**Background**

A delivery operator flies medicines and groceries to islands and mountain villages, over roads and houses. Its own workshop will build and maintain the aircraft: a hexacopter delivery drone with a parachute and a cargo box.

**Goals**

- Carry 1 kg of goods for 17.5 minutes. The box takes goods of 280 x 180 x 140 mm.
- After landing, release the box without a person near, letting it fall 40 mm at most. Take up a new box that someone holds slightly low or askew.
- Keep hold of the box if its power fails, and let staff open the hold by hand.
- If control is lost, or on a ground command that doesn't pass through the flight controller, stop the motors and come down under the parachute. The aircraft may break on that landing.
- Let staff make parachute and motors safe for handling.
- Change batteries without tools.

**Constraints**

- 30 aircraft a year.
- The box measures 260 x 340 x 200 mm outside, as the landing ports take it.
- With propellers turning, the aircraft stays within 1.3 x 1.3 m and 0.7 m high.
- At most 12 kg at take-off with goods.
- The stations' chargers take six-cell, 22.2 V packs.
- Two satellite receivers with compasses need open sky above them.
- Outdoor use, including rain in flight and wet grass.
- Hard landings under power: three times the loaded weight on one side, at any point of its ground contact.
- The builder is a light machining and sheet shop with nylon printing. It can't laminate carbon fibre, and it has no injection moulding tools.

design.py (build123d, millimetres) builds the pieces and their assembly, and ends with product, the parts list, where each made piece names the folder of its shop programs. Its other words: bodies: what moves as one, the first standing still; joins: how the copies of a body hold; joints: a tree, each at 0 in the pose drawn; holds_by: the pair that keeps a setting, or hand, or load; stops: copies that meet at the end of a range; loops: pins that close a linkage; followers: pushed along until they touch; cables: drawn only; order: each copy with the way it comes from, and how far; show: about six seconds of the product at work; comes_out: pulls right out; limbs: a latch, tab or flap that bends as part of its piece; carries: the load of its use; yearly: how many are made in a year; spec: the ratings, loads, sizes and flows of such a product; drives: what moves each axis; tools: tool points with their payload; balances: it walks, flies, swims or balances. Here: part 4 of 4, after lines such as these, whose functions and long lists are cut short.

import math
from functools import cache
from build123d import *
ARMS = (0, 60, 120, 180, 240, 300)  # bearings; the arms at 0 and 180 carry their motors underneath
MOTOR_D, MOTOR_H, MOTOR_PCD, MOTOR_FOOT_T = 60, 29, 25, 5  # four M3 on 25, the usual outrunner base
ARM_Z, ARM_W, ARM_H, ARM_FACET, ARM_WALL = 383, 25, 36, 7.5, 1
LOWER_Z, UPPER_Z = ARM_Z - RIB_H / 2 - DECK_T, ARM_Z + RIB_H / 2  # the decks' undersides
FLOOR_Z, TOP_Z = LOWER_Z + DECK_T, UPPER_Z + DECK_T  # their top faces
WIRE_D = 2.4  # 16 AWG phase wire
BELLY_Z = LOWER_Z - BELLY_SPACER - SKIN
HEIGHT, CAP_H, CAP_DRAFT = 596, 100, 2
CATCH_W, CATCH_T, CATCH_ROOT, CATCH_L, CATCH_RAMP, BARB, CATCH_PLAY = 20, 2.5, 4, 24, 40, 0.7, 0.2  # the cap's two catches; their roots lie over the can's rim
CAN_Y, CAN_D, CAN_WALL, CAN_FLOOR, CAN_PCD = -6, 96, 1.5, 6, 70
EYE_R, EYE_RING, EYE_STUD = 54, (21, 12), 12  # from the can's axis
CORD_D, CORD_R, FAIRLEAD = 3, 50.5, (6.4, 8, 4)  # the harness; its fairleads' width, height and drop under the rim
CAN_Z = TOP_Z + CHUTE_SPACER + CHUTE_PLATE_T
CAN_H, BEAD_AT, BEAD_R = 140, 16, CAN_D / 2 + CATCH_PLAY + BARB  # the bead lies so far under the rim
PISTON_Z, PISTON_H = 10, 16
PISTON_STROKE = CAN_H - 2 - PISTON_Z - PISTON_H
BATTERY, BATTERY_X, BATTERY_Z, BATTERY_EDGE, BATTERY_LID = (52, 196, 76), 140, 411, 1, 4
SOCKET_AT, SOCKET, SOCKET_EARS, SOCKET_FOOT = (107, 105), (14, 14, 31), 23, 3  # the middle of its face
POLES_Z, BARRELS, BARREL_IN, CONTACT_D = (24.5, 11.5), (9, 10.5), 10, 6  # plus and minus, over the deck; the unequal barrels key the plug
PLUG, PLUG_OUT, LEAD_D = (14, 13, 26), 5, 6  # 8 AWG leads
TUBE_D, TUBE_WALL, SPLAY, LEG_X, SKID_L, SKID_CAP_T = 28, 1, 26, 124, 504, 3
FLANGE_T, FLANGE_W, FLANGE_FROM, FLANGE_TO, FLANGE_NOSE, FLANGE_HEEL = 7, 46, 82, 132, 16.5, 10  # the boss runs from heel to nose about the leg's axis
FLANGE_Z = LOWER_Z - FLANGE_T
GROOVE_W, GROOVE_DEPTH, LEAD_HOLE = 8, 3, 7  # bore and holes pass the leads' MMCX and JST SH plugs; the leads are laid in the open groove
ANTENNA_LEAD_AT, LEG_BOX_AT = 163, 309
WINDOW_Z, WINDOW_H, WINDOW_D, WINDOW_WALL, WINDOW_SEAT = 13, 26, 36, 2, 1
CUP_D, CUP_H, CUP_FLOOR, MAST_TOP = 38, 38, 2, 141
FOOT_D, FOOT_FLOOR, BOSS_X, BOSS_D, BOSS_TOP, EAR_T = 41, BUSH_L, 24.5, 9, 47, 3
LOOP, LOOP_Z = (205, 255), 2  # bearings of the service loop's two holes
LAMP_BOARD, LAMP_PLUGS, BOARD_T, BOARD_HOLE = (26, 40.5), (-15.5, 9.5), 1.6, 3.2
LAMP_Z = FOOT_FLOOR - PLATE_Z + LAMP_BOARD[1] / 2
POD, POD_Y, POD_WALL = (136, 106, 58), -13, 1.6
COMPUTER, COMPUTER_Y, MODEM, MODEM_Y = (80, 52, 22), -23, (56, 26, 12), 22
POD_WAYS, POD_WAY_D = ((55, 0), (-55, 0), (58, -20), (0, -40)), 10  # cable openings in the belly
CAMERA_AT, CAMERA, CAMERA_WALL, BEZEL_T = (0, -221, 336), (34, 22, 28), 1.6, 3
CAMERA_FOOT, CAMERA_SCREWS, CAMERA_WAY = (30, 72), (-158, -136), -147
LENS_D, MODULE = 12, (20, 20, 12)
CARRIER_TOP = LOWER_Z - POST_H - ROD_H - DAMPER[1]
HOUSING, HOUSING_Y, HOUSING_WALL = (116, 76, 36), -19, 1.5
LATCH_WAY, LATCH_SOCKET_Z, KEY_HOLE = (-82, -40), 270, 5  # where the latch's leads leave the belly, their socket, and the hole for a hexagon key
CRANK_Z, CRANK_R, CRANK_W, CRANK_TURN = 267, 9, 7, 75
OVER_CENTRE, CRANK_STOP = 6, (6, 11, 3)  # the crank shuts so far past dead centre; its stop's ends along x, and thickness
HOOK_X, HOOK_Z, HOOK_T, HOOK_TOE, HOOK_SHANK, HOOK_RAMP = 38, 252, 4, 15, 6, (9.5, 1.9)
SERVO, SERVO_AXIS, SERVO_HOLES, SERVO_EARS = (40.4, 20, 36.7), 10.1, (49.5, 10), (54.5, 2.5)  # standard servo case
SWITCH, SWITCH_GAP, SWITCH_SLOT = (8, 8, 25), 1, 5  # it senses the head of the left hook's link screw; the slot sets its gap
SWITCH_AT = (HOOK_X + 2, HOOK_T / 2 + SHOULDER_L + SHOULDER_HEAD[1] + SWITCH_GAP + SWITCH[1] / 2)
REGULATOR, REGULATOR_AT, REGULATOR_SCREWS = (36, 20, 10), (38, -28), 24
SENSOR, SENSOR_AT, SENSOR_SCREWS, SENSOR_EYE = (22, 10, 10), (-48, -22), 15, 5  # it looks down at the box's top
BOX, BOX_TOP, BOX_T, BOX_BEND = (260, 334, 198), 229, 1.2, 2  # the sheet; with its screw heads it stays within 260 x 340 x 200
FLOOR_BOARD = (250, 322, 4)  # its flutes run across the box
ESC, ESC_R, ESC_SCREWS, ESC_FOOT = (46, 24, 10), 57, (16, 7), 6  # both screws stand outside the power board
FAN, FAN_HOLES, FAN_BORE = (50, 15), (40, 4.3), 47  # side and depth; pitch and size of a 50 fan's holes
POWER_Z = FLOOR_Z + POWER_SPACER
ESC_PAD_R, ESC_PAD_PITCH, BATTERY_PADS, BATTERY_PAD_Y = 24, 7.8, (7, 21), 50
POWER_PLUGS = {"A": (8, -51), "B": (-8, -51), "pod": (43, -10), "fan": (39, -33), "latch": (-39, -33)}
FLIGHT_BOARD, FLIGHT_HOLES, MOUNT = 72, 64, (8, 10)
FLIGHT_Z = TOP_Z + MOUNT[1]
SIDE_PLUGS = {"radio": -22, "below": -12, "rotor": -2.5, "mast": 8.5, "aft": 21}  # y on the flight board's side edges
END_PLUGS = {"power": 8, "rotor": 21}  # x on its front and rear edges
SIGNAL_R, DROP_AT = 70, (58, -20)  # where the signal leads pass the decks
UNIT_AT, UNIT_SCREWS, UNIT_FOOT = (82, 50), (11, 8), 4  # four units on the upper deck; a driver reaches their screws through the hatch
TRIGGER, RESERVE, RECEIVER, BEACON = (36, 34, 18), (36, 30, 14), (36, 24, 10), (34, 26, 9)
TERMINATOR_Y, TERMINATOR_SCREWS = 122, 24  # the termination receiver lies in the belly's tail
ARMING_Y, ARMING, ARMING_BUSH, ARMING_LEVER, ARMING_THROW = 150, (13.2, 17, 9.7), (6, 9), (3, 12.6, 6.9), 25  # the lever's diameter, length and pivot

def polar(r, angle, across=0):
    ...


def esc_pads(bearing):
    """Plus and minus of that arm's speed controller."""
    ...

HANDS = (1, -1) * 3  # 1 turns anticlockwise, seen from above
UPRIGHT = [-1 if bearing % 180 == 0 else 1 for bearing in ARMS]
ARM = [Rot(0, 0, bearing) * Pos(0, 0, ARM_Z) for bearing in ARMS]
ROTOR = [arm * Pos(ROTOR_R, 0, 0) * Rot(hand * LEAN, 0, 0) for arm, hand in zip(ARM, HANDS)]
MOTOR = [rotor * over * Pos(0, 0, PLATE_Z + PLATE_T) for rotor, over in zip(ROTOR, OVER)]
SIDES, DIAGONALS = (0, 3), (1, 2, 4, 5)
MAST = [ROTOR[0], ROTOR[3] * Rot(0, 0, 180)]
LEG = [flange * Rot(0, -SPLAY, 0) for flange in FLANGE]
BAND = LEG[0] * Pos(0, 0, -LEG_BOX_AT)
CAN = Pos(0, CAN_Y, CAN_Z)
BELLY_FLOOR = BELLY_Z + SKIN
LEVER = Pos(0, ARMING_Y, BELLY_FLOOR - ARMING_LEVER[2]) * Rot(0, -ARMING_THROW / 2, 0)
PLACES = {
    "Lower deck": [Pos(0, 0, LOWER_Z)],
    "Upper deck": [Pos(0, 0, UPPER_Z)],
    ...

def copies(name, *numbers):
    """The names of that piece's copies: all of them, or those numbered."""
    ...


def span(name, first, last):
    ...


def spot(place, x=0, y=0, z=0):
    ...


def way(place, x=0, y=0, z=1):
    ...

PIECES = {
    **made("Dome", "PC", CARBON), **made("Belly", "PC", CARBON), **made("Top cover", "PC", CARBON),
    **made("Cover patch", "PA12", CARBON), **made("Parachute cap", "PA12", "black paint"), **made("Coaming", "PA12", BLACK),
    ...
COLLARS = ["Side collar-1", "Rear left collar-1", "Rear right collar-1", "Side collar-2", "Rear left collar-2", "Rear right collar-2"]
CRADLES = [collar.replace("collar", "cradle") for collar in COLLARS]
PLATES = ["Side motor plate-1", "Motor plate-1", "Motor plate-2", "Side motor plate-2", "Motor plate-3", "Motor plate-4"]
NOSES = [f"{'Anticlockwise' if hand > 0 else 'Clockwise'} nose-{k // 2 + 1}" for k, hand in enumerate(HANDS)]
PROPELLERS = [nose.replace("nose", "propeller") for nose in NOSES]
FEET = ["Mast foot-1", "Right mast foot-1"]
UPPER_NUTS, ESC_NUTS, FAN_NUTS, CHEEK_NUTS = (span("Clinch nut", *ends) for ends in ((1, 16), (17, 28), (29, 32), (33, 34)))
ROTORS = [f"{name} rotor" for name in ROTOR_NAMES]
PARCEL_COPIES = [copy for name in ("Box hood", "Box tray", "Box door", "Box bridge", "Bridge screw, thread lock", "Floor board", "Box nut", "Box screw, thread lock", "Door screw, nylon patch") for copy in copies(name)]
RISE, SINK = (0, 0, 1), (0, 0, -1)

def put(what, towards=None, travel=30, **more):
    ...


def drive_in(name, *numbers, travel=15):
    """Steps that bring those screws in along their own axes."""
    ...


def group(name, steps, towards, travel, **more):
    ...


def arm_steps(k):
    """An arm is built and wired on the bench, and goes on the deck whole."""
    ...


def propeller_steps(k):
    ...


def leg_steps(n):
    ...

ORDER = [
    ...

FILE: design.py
    *group("pod", [
        put("Link pod-1"), put(["Front filter-1", "Rear filter-1"], RISE, 60), put(["Video computer-1", "Modem-1"], RISE, 70), *drive_in("Module screw, nylon patch", 1, 2, 3, 4),
        put("Pod panel-1", (1, 0, 0), 10), put("Pod panel-2", (-1, 0, 0), 10), *drive_in("Panel screw"), put(span("Screw bush", 17, 20), RISE, 10),
    ], SINK, 30),
    *drive_in("Pod screw, nylon patch", travel=70),
    put(copies("Post sleeve"), SINK, 30), put(copies("Post rod"), SINK, 20), *drive_in("Post screw, thread lock", travel=120),
    *[step for k in SIDES for step in arm_steps(k)], *leg_steps(1), *leg_steps(2),
    *group("upper deck", [
        put("Upper deck-1"), put(UPPER_NUTS, SINK, 10), put(copies("Signal grommet") + copies("Drop grommet", 3, 4), RISE, 10),
        put(["Parachute trigger-1", "Reserve battery-1", "Identification beacon-1", "Radio receiver-1"], RISE, 20), *drive_in("Unit screw, nylon patch"),
        put(copies("Flight damper"), RISE, 15), *drive_in("Damper screw, thread lock", 1, 2, 3, 4), put("Flight board-1", RISE), *drive_in("Damper screw, thread lock", 5, 6, 7, 8),
        put(copies("Dome spacer"), RISE), *drive_in("Spacer screw, thread lock", 9, 10, 11, 12), put(copies("Battery socket"), RISE), *drive_in("Socket screw, thread lock"),
    ], RISE, 30),
    *drive_in("Rib screw, thread lock", *range(17, 29)), put(copies("Parachute standoff"), RISE, 40),
    *group("parachute", [
        put("Parachute plate-1"), put(copies("Harness eye"), RISE, 20), put(copies("Eye nut"), SINK, 20),
        put(["Parachute can-1", "Parachute piston-1", "Parachute canopy-1"], RISE, 40), *drive_in("Parachute screw, thread lock"),
    ], RISE, 40),
    *drive_in("Standoff screw, thread lock"),
    *group("dome", [
        put("Dome-1"), *[put(copy, way(place, z=-1), 10) for copy, place in zip(copies("Cover insert"), PLACES["Cover insert"])], put("Cover gasket-1", RISE, 15),
        *[put(collar, way(arm, 1, 0, 0), 30) for collar, arm in zip(COLLARS, ARM)],
    ], RISE, 240),
    *drive_in("Thumb screw", 7, 8, 9, 10),
    put(copies("Battery seat"), RISE, 90), put(span("Screw bush", 9, 16), RISE, 80), *drive_in("Seat screw, nylon patch", travel=80), *drive_in("Wing screw, nylon patch", travel=80),
    *group("cover", [put("Top cover-1"), put("Cover patch-1", RISE, 15), put("Coaming-1", SINK, 30)], RISE, 140), *drive_in("Thumb screw", 1, 2, 3, 4, 5, 6), put("Parachute cap-1", RISE, 105),
    *group("leg box", [put("Leg box lid-1"), put("Camera module-1", RISE, 15), put("Leg box-1", RISE, 25), *drive_in("Lid screw", 1, 2, 3, 4)], way(BAND, -1, 0, 0), 20),
    put("Leg clamp-1", way(BAND, 1, 0, 0), 20), *drive_in("Clamp screw"),
    *group("carrier", [
        put("Carrier plate-1"), put(copies("Carrier rail"), RISE, 15), *drive_in("Rail screw, thread lock"),
        *[step for n, side in ((1, 1), (2, -1)) for step in group(f"cheek {n}", [put(f"Carrier cheek-{n}"), put(CHEEK_NUTS[n - 1], (side, 0, 0), 10)], (side, 0, 0), 10)],
        *drive_in("Cheek screw, thread lock"), *drive_in("Sway screw, nylon patch"),
        put(copies("Rail stay"), RISE, 15), *drive_in("Stay screw, thread lock", travel=30), put(copies("Box pad"), SINK, 15), put(copies("Guide pin"), SINK, 15), *drive_in("Guide screw", travel=20),
        put("Latch yoke-1", RISE), put(copies("Cross bar"), SINK, 15), *drive_in("Bar screw, thread lock", travel=20), put(copies("Hook"), SINK, 45), *drive_in("Hook pin"),
        *group("servo", [put("Servo bracket-1"), put(["Servo case-1", "Servo crank-1"], (0, 1, 0), 35), *drive_in("Servo screw"), *drive_in("Bracket nut", 3, 4, 5, 6, travel=30)], RISE, 45),
        put(copies("Bracket nut", 1, 2), (0, -1, 0), 20), *drive_in("Bracket screw"),
        put(copies("Latch link"), (0, 1, 0), 10), *drive_in("Link screw, thread lock"),
        put("Latch switch-1", RISE), *drive_in("Latch screw, thread lock"), put(["Servo regulator-1", "Box sensor-1"], RISE), *drive_in("Module screw, nylon patch", 7, 8, 9, 10),
        *group("housing", [put("Latch housing-1"), put("Latch socket-1", (-1, 0, 0), 15), put("Socket nut-1", (1, 0, 0), 15)], RISE, 45), *drive_in("Housing screw"),
        put(copies("Carrier damper"), RISE, 15), put(copies("Damper ring"), SINK, 15),
    ], SINK, 30),
    put(copies("Damper washer"), SINK, 10), *drive_in("Carrier screw, thread lock", travel=35), put("Latch plug-1", (-1, 0, 0), 12),
    *[step for k in range(6) for step in propeller_steps(k)],
    put(copies("Battery"), RISE, 90), put(copies("Battery strap"), in_place="threaded"), put("Battery plug-1", (1, 0, 0), 20), put("Battery plug-2", (-1, 0, 0), 20),
    *group("parcel", [
        put("Box hood-1"), put("Box bridge-1", SINK, 210), *drive_in("Bridge screw, thread lock"), *drive_in("Box nut"),
        *group("tray", [put("Box tray-1"), put("Floor board-1", RISE, 200)], SINK, 210), *drive_in("Box screw, thread lock"),
        put("Box door-1", (0, 1, 0), 15), *drive_in("Door screw, nylon patch"),
    ], SINK, 25),
]

JOINS = [
    ["Cover patch-1", "Top cover-1", "glue"], ["Coaming-1", "Top cover-1", "glue"], ["Front filter-1", "Link pod-1", "glue"], ["Rear filter-1", "Link pod-1", "glue"],
    ["Parachute cap-1", "Parachute canopy-1", "rests"],  # its catches hold it to the can, and the canopy pushes it off
    *[[insert, "Dome-1", "glue"] for insert in copies("Cover insert") + copies("Cover gasket")],
    *[[f"Battery plug-{n}", f"Battery socket-{n}", "press"] for n in (1, 2)],  # held by its sprung contacts, and pulled by hand
    *[[f"Battery strap-{n}", f"{piece}-{(n + 1) // 2}", "tie"] for n in (1, 2, 3, 4) for piece in ("Battery", "Battery seat")],  # cinched through the buckle and held by hook and loop
    *[join for n in range(1, 13) for join in ([f"Arm rib-{n}", f"Arm tube-{(n + 1) // 2}", "glue"], [f"Rib pin-{n}", f"Arm rib-{n}", "press"])],
    *[[a, b, "glue"] for k in range(6) for a, b in ((CRADLES[k], "Belly-1"), (COLLARS[k], "Dome-1"), (NOSES[k], f"Arm tube-{k + 1}"), (PLATES[k], NOSES[k]))],
    *[[f"Lamp board-{n}", FEET[n - 1], "glue"] for n in (1, 2)],  # a dab of silicone in its guides, which peels off
    *[[f"Mast window-{n}", FEET[n - 1], "glue"] for n in (1, 2)],
    *[[f"{a}-{n}", f"{b}-{n}", "glue"] for n in (1, 2) for a, b in (("Mast gasket", "Mast window"), ("Radome", "Mast cup"), ("Satellite antenna", "Mast cup"), ("Blade antenna", "Leg tube"))],
    *[[f"{a}-{n}", f"{b}-{n}", "glue"] for n in (1, 2) for a, b in (("Skid core", "Skid tube"), ("Skid tee", "Skid tube"), ("Skid stem", "Skid core"), ("Skid stem", "Leg tube"), ("Leg tube", "Leg flange"))],
    *[[f"Skid cap-{n}", f"Skid tube-{(n + 1) // 2}", "press"] for n in (1, 2, 3, 4)],
    ["Leg box-1", "Leg tube-1", "clamp"], ["Leg clamp-1", "Leg tube-1", "clamp"],
    ["Camera module-1", "Leg box lid-1", "glue"], ["Camera module-2", "Camera bezel-1", "glue"],
    *[[nut, "Upper deck-1", "press"] for nut in UPPER_NUTS], *[[nut, "Lower deck-1", "press"] for nut in ESC_NUTS + FAN_NUTS], *[[nut, cheek, "press"] for nut, cheek in zip(CHEEK_NUTS, copies("Carrier cheek"))],
    *[[pin, "Latch yoke-1", "press"] for pin in copies("Hook pin")],
    *[[nut, "Box hood-1", "crimp"] for nut in copies("Box nut")], ["Floor board-1", "Box tray-1", "weld"],  # ultrasonic spots
]


def lead(d, colour, *corners):
    """A cable on the frame through those corners, each rounded to 3.5 diameters."""
    points = [Vector(*corner) for corner in corners]
    ways = [(b - a).normalized() for a, b in zip(points, points[1:])]
    through = [(points[0], ways[0])]
    for corner, before, after in zip(points[1:], ways, ways[1:]):
        back = 3.5 * d * math.tan(math.radians(before.get_angle(after)) / 2)
        through += [(corner - before * back, before), (corner + after * back, after)]
    through.append((points[-1], ways[-1]))
    return {"d": d, "finish": f"{colour} plastic", "through": [["frame", [round(v, 2) for v in point], [round(v, 4) for v in heading]] for point, heading in through]}

def rotor_leads(k):
    """Supply, throttle and three phases of one speed controller."""
    bearing, arm, motor = ARMS[k], ARM[k], MOTOR[k]
    inner, outer, low = ESC_R - ESC[0] / 2, ESC_R + ESC[0] / 2, FLOOR_Z + 6.5 - ARM_Z
    leads = [lead(2.8, colour, (*polar(inner, bearing, across), FLOOR_Z + 5), (*pad, FLOOR_Z + 5), (*pad, POWER_Z)) for colour, across, pad in zip(("red", "black"), (ESC_PAD_PITCH / 2, -ESC_PAD_PITCH / 2), esc_pads(bearing))]
    for across in (-WIRE_D - 0.1, 0, WIRE_D + 0.1):
        leads.append(lead(WIRE_D, "black", spot(arm, outer, across, low), spot(arm, 130, across, low), spot(motor, -130, UPRIGHT[k] * across, 1.6), spot(motor, -16.4, UPRIGHT[k] * across, 1.6)))
    x, y = polar(SIGNAL_R + 4, bearing)
    edge = FLIGHT_BOARD / 2
    if k in SIDES:
        y = SIDE_PLUGS["rotor"]
        last = [(math.copysign(edge, x), y, PLUG_Z)]
    else:
        last = [(math.copysign(END_PLUGS["rotor"], x), math.copysign(edge + 10, y), PLUG_Z), (math.copysign(END_PLUGS["rotor"], x), math.copysign(edge, y), PLUG_Z)]
    return [*leads, lead(1.8, "white", (x, y, FLOOR_Z + ESC[2]), (x, y, PLUG_Z), *last)]


def battery_leads(side):
    """The loop from the left (1) or right (-1) battery to its plug, and the way from the socket to the power board."""
    leads = []
    for colour, up, high, pad, lane in zip(("red", "black"), (1, -1), POLES_Z, BATTERY_PADS, (3.5, 12)):
        z, x, y = TOP_Z + high, side * (SOCKET_AT[0] - SOCKET[0] / 2), SOCKET_AT[1]
        loop = [([side * (146 + 2.5 * up), BATTERY[1] / 2, 470 + 3 * up], [side * 0.4, 1, 0]), ([side * (169 + up), 129 - 3.5 * up, 460 + 2 * up], [side * 0.7, 0.6, -0.55]), ([side * 181, 135 - 4 * up, 438 + 3 * up], [-side * 0.2, -0.3, -1]), ([side * 158, 116, z + 1], [-side * 0.8, -0.55, -0.15]), ([side * (SOCKET_AT[0] + PLUG_OUT + PLUG[0]), y, z], [-side, 0, 0])]
        leads.append({"d": LEAD_D, "finish": f"{colour} plastic", "through": [["frame", point, heading] for point, heading in loop]})
        leads.append(lead(LEAD_D, colour, (x, y + SOCKET[1] / 2, z), (x, y + 29, z), (side * lane, y + 29, z), (side * lane, 100, TOP_Z + 11), (side * (pad + lane) / 2, BATTERY_PAD_Y + 5, UPPER_Z), (side * pad, BATTERY_PAD_Y, POWER_Z + BOARD_T)))
    return leads


def side_leads(side):
    """What runs on the left (1) or right (-1) side."""
    n = (1 - side) // 2
    edge, leg, mast = side * FLIGHT_BOARD / 2, LEG[n], ROTOR[3 * n]
    unit_x, groove, drop = side * UNIT_AT[0], LOWER_Z - GROOVE_DEPTH / 2, side * (DROP_AT[0] - 1.5)
    below = [(drop, -20.5, 304), (COMPUTER[0] / 2, -20.5, 304)] if side > 0 else [(drop, -20.5, 392), (LATCH_WAY[0], LATCH_WAY[1] + 1.5, 378), (LATCH_WAY[0], LATCH_WAY[1] + 1.5, LATCH_PLUG_TOP)]
    aft, unit_z = (TRIGGER, RESERVE)[n], TOP_Z + 10
    return [
        *battery_leads(side),
        lead(3.2, "grey", (edge, SIDE_PLUGS["mast"], PLUG_Z), (side * 48, SIDE_PLUGS["mast"], PLUG_Z), (side * 68, 3, PLUG_Z), (side * 68, 3, ARM_Z + 6), (side * 130, 3, ARM_Z + 6), spot(mast, -130), spot(mast, -BOARD_T / 2, 0, 0.6)),
        *[lead(1.1, colour, spot(mast, BOARD_T / 2, y, LAMP_Z + LAMP_PLUGS[1]), spot(mast, 7, y, LAMP_Z + LAMP_PLUGS[1]), spot(mast, 7, y, WINDOW_Z + WINDOW_H + CUP_FLOOR)) for colour, y in (("red", -1.9), ("white", -0.6), ("yellow", 0.6), ("black", 1.9))],
        lead(2, "grey", (edge, SIDE_PLUGS["radio"], PLUG_Z), (unit_x, SIDE_PLUGS["radio"] - 5, TOP_Z + 5), (unit_x, (RECEIVER, BEACON)[n][1] / 2 - UNIT_AT[1], TOP_Z + 5)),
        lead(2, "grey", (edge, SIDE_PLUGS["aft"], PLUG_Z), (unit_x, SIDE_PLUGS["aft"], unit_z), (unit_x, UNIT_AT[1] - aft[1] / 2, unit_z)),
        lead(2.4, "red", (side * 96, UNIT_AT[1] + aft[1] / 2, unit_z), (side * 98, 80, unit_z), (side * 98, 80, BELLY_FLOOR + 8), (side * 62, ARMING_Y - 6, BELLY_FLOOR + 8), (side * ARMING[0] / 2, ARMING_Y, BELLY_FLOOR + 8)),
        lead(2, "grey", (side * END_PLUGS["power"], -FLIGHT_BOARD / 2, PLUG_Z), (side * END_PLUGS["power"], POWER_PLUGS["A"][1], PLUG_Z), (side * POWER_PLUGS["A"][0], POWER_PLUGS["A"][1], POWER_Z + BOARD_T)),
        lead(1.8, "black", spot(leg, -TUBE_D / 2 - 0.2, 0, -ANTENNA_LEAD_AT), spot(leg, -3, 0, -ANTENNA_LEAD_AT), spot(leg, 0, 1.2, -70), spot(leg, 0, 1.2, (groove - FLANGE_Z) / math.cos(math.radians(SPLAY))), (side * (FLANGE_FROM - 2), side * 1.2, groove), (side * 55, side * 1.2, BELLY_Z + 7), (side * 55, side * 1.2, 325), (side * 42, MODEM_Y, 300), (side * MODEM[0] / 2, MODEM_Y, 298)),
        lead(2.4, "grey", (edge, SIDE_PLUGS["below"], PLUG_Z), (side * 42, SIDE_PLUGS["below"], PLUG_Z), (drop, -20.5, PLUG_Z), *below),
    ]


def catch_limb(name, side):
    """The cap's finger on that side, which bends out as it passes the bead."""
    root, middle = CAN_Z + CAN_H + CATCH_ROOT - 0.2, BEAD_R + CATCH_PLAY + CATCH_T / 2
    inner, outer = sorted((side * CAN_D / 2, side * (middle + CATCH_T / 2 + 0.2)))
    box = [[inner, CAN_Y - CATCH_W / 2 - 0.2, root - CATCH_L - HEIGHT], [outer, CAN_Y + CATCH_W / 2 + 0.2, root - HEIGHT]]
    return {"name": name, "of": "Parachute cap-1", "box": box, "at": [side * middle, CAN_Y, root], "axis": [0, -side, 0], "range": [0, 3]}


PLUG_Z = FLIGHT_Z + BOARD_T + 2.5
LOOP_SPAN = FOOT_D / 2 * math.sin(math.radians(LOOP[1] - LOOP[0]) / 2)
POD_TOP = BELLY_Z - POD[2] + POD_WALL + COMPUTER[2]
LATCH_PLUG_TOP, SOCKET_BACK = LATCH_SOCKET_Z + 15, 7 - HOUSING[0] / 2
CATCHES = {"left catch": 1, "right catch": -1}

# Supply rails
#   22.2 V, 62 A in hover and 212 A at the peak: two batteries, each with its own protection, a keyed 120 A plug, 8 AWG leads, and its own shunts on the power board.
#   5 V A and 5 V B, 2 A each: two fused regulators on the power board, one lead each to the flight board, which joins them through diodes.
#   5 V latch, 5 A: the regulator in the latch housing, fed 22.2 V through a fuse on the power board.  3.3 V, 0.3 A: the flight board's own regulator.
#   7.4 V, 50 mA: the reserve battery, through the arming switch, for trigger and termination receiver. The flight board charges it, and reads its voltage before take-off.
# Loads; signal leads end in keyed, latching plugs, and the heavy ones in bullets or solder, which are not drawn
#   Each rotor motor, 35 A at the peak: its own 40 A speed controller, fed by two 14 AWG leads, with three 16 AWG phases inside the arm and a throttle lead from the flight board.
#   The motors have neither brakes nor encoders; the controllers read back EMF.
#   Latch servo, 3 A in a stall, latch switch and box sensor: 5 V latch. Supply and signals come by one plug on the housing.
#   The hooks shut by themselves when the sensor sees a box held up to them, and the aircraft takes off only if switch and sensor agree.
#   Masts, radio receiver, beacon and the reserve battery's charger, 5 V: one lead each from the flight board, each behind its own 0.5 A limiter. The masts' go inside the side arms to the lamp boards and on to the receivers.
#   Video computer, 22.2 V through a fuse on the power board; it feeds modem and both cameras, and talks to the flight board.
#   Fan, 22.2 V through its own fuse: it draws filtered air through the pod and blows it over power board and speed controllers.
# Stop: the throttle buffer on the flight board passes its six signals until the trigger drives STOP, so a trigger that dies in flight leaves the motors running.
#   Without the trigger's ready signal the aircraft doesn't take off, and in flight it lands.
#   On a fall, or on a command to the termination receiver, which does not pass the flight board, the trigger drives STOP and then fires the gas generator.
#   At safe, the arming switch under the tail takes the trigger's supply away, shorts the igniter and opens the buffer's enable line: nothing can fire, and no rotor can start.
#   The enable line's two cores run with the reserve battery's leads and are drawn as one with them.
CABLES = [
    *[cable for k in range(6) for cable in rotor_leads(k)], *side_leads(1), *side_leads(-1),
    lead(2, "red", (*POWER_PLUGS["pod"], POWER_Z + BOARD_T), (*POWER_PLUGS["pod"], POWER_Z + 13), (59.5, -18, POWER_Z + 13), (59.5, -18, 342), (59.5, -34, 334), (50, -34, 322), (50, -34, 300), (COMPUTER[0] / 2, -34, 300)),
    lead(1.4, "red", (*POWER_PLUGS["fan"], POWER_Z + BOARD_T), (*POWER_PLUGS["fan"], POWER_Z + 11), (59.5, -22, POWER_Z + 11), (59.5, -22, BELLY_FLOOR + 4), (52, -28, BELLY_FLOOR + 4), (FAN[0] / 2, -14, BELLY_FLOOR + 4)),
    lead(2, "red", (*POWER_PLUGS["latch"], POWER_Z + BOARD_T), (*POWER_PLUGS["latch"], POWER_Z + 13), (LATCH_WAY[0], LATCH_WAY[1] - 1.5, POWER_Z + 13), (LATCH_WAY[0], LATCH_WAY[1] - 1.5, LATCH_PLUG_TOP)),
    lead(1.8, "grey", (RECEIVER[0] / 2, TERMINATOR_Y + 6, BELLY_FLOOR + 4), (64, TERMINATOR_Y + 6, BELLY_FLOOR + 4), (98, 76, BELLY_FLOOR + 5), (98, 76, TOP_Z + 5), (96, UNIT_AT[1] + TRIGGER[1] / 2, TOP_Z + 5)),
    lead(2, "yellow", (UNIT_AT[0] - TRIGGER[0] / 2, 36, TOP_Z + 16), (54, 36, TOP_Z + 18), (0, CAN_Y + 8, TOP_Z + 22), (0, CAN_Y + 8, CAN_Z)),
    *[  # the harness runs from the eyes up through the can's fairleads, inside the cap, and over the rim to the canopy
        lead(CORD_D, "white", *[(0, CAN_Y + end * r, CAN_Z + z) for r, z in ((EYE_R, EYE_RING[0] + 0.5), (EYE_R, 32), (CORD_R, 55), (CORD_R, CAN_H + 3), (CAN_D / 2 - CAN_WALL - 2, CAN_H + 8))])
        for end in (1, -1)
    ],
    lead(2, "black", (0, CAMERA_AT[1] + MODULE[2], CAMERA_AT[2] - 4), (0, CAMERA_WAY - 20, CAMERA_AT[2] - 4), (0, CAMERA_WAY - 1, CAMERA_AT[2] + 2), (0, CAMERA_WAY - 1, BELLY_Z + 9), (*POD_WAYS[3], BELLY_Z + 9), (*POD_WAYS[3], POD_TOP)),
    lead(1.8, "black", spot(BAND, -30.5), spot(BAND, -3), spot(LEG[0], 0, -1.2, -70), spot(LEG[0], 0, -1.2, (FLANGE_T - GROOVE_DEPTH / 2) / math.cos(math.radians(SPLAY))), (FLANGE_FROM - 2, -1.2, LOWER_Z - GROOVE_DEPTH / 2), (54, -1.2, BELLY_Z + 7), (54, -1.2, 304), (COMPUTER[0] / 2, -1.2, 304)),
    lead(2, "black", (-20, COMPUTER_Y + COMPUTER[1] / 2, 298), (-20, MODEM_Y - MODEM[1] / 2, 298)),
    lead(2, "red", (SOCKET_BACK, LATCH_WAY[1] - 1.5, LATCH_SOCKET_Z), (-44, LATCH_WAY[1] - 1.5, LATCH_SOCKET_Z), (-34, -49, LATCH_SOCKET_Z), (24, -49, LATCH_SOCKET_Z), (REGULATOR_AT[0], -42, LATCH_SOCKET_Z), (REGULATOR_AT[0], -42, CARRIER_TOP + REGULATOR[2])),
    lead(1.4, "white", (SOCKET_BACK, LATCH_WAY[1] + 1.5, LATCH_SOCKET_Z + 1), (-44, LATCH_WAY[1] + 1.5, LATCH_SOCKET_Z + 1), (-37, -34, LATCH_SOCKET_Z + 1), (SERVO_AXIS - SERVO[0], -34, LATCH_SOCKET_Z + 1)),
    lead(1.4, "grey", (SOCKET_BACK, LATCH_WAY[1] + 1.5, LATCH_SOCKET_Z - 2), (-44, LATCH_WAY[1] + 1.5, LATCH_SOCKET_Z - 2), (-45, -29, LATCH_SOCKET_Z - 3), (-46, -28, CARRIER_TOP + SENSOR[2])),
    lead(2.4, "red", (REGULATOR_AT[0] - 6, -24, CARRIER_TOP + REGULATOR[2]), (REGULATOR_AT[0] - 6, -24, CRANK_Z), (SERVO_AXIS, -30, CRANK_Z)),
    lead(1.4, "grey", (REGULATOR_AT[0] + 6, -14, CARRIER_TOP + REGULATOR[2]), (REGULATOR_AT[0] + 6, -14, CRANK_Z - 4), (52, -4, CRANK_Z - 4), (52, SWITCH_AT[1], CRANK_Z - 4), (SWITCH_AT[0] + SWITCH[0] / 2, SWITCH_AT[1], CRANK_Z - 4)),
    lead(2.4, "black", *[spot(MAST[1], *polar(r, sum(LOOP) / 2, side * LOOP_SPAN), LOOP_Z) for r, side in ((1.5, -1), (29, -1), (29, 1), (10, 1))]),  # the spare length of the right mast's lead; its turns inside the foot are left out
]

product = {
    "name": "Hexacopter delivery drone with parachute and cargo box",
    "yearly": 30,
    "pieces": PIECES,
    "bodies": {
        "frame": ["Lower deck-1"],
        **{ROTORS[k]: [f"Motor bell-{k + 1}", PROPELLERS[k], f"Propeller clamp-{k + 1}", *copies("Propeller screw, thread lock", 2 * k + 1, 2 * k + 2)] for k in range(6)},
        "crank": ["Servo crank-1", *copies("Link screw, thread lock", 1, 2)],
        "left hook": ["Hook-1", "Link screw, thread lock-3"],
        "right hook": ["Hook-2", "Link screw, thread lock-4"],
        "left link": ["Latch link-1"],
        "right link": ["Latch link-2"],
        "parcel": PARCEL_COPIES,
        "arming lever": ["Arming lever-1"],
        "parachute": ["Parachute piston-1", "Parachute canopy-1", "Parachute cap-1"],  # canopy and cap fly on when the piston stops
    },
    "joins": JOINS,
    "joints": [
        *[{"name": ROTORS[k], "type": "hinge", "on": "frame", "moves": ROTORS[k], "at": spot(MOTOR[k], z=MOTOR_H / 2), "axis": way(ROTOR[k])} for k in range(6)],
        {"name": "latch", "type": "hinge", "on": "frame", "moves": "crank", "at": [0, 0, CRANK_Z], "axis": [0, -1, 0], "range": [-OVER_CENTRE, CRANK_TURN]},
        # The crank is drawn at dead centre, and shuts past it on the yoke's stop; through the links it gives the hooks 38 and 30 degrees, and they don't turn all round
        *[{"name": f"{name} hook", "type": "hinge", "on": "frame", "moves": f"{name} hook", "at": [side * HOOK_X, 0, HOOK_Z], "axis": [0, -side, 0]} for name, side in (("left", 1), ("right", -1))],
        *[{"name": f"{name} link", "type": "hinge", "on": "crank", "moves": f"{name} link", "at": [side * CRANK_R, HOOK_T / 2 + 1, CRANK_Z], "axis": [0, 1, 0]} for name, side in (("left", 1), ("right", -1))],
        # The box falls freely to the ground, and its two guide pins have play; both hooks lift it together from opposite sides
        {"name": "parcel drop", "type": "slide", "on": "frame", "moves": "parcel", "at": [0, 0, BOX_TOP], "axis": list(SINK), "range": [0, BOX_TOP - BOX[2]], "comes_out": True},
        {"name": "parachute", "type": "slide", "on": "frame", "moves": "parachute", "at": spot(CAN, z=PISTON_Z), "axis": list(RISE), "range": [0, PISTON_STROKE]},
        {"name": "arming", "type": "hinge", "on": "frame", "moves": "arming lever", "at": spot(LEVER), "axis": [0, 1, 0], "range": [0, ARMING_THROW], "holds_by": ["Arming switch-1", "Arming lever-1"]},
    ],
    "limbs": [catch_limb(name, side) for name, side in CATCHES.items()],
    "loops": [{"between": [f"{name} link", f"{name} hook"], "at": [side * HOOK_X, HOOK_T / 2 + 1, CRANK_Z], "axis": [0, 1, 0]} for name, side in (("left", 1), ("right", -1))],
    "followers": [{"joint": "parcel drop", "between": ["Box bridge-1", "Hook-2"], "toward": 1}, *[{"joint": name, "between": [name, "Parachute can-1"], "toward": -1} for name in CATCHES]],
    "stops": [
        {"joint": "latch", "at": -OVER_CENTRE, "between": ["Servo crank-1", "Latch yoke-1"]},
        *[{"joint": "parachute", "at": at, "between": ["Parachute piston-1", "Parachute can-1"]} for at in (0, PISTON_STROKE)],
    ],
    "drives": [
        *[{"joint": ROTORS[k], "by": [f"Motor stator-{k + 1}", f"Motor bell-{k + 1}"], "rated": 0.45, "peak": 0.75, "speed": 7800 * 6} for k in range(6)],
        {"joint": "latch", "by": ["Servo case-1", "Servo crank-1"], "rated": 0.7, "peak": 2, "speed": 350},
        {"joint": "parachute", "by": ["Parachute can-1", "Parachute piston-1"], "rated": 1000, "peak": 2000, "speed": 10000},
    ],
    "tools": [{"on": "Floor board-1", "at": [0, 0, BOX_TOP - BOX[2] + BOX_T + FLOOR_BOARD[2]], "payload_kg": 1}],
    "carries": [{"on": ["Floor board-1"], "newtons": 10}],
    "balances": True,
    "cables": CABLES,
    "order": ORDER,
    "show": [
        {"move": {rotor: hand * 2160 for rotor, hand in zip(ROTORS, HANDS)}, "seconds": 2.5, "steady": True},
        {"move": {"latch": CRANK_TURN}, "seconds": 1.5},
        {"move": {rotor: hand * 4320 for rotor, hand in zip(ROTORS, HANDS)}, "seconds": 2, "steady": True},
    ],
    "spec": {"grams": 5530 + 3270 + 500, "size": [None, None, 601], "volts": 22.2, "watts": 1400, "run_hours": 17.5 / 60, "rpm": 5800, "use": "outdoor"},
}
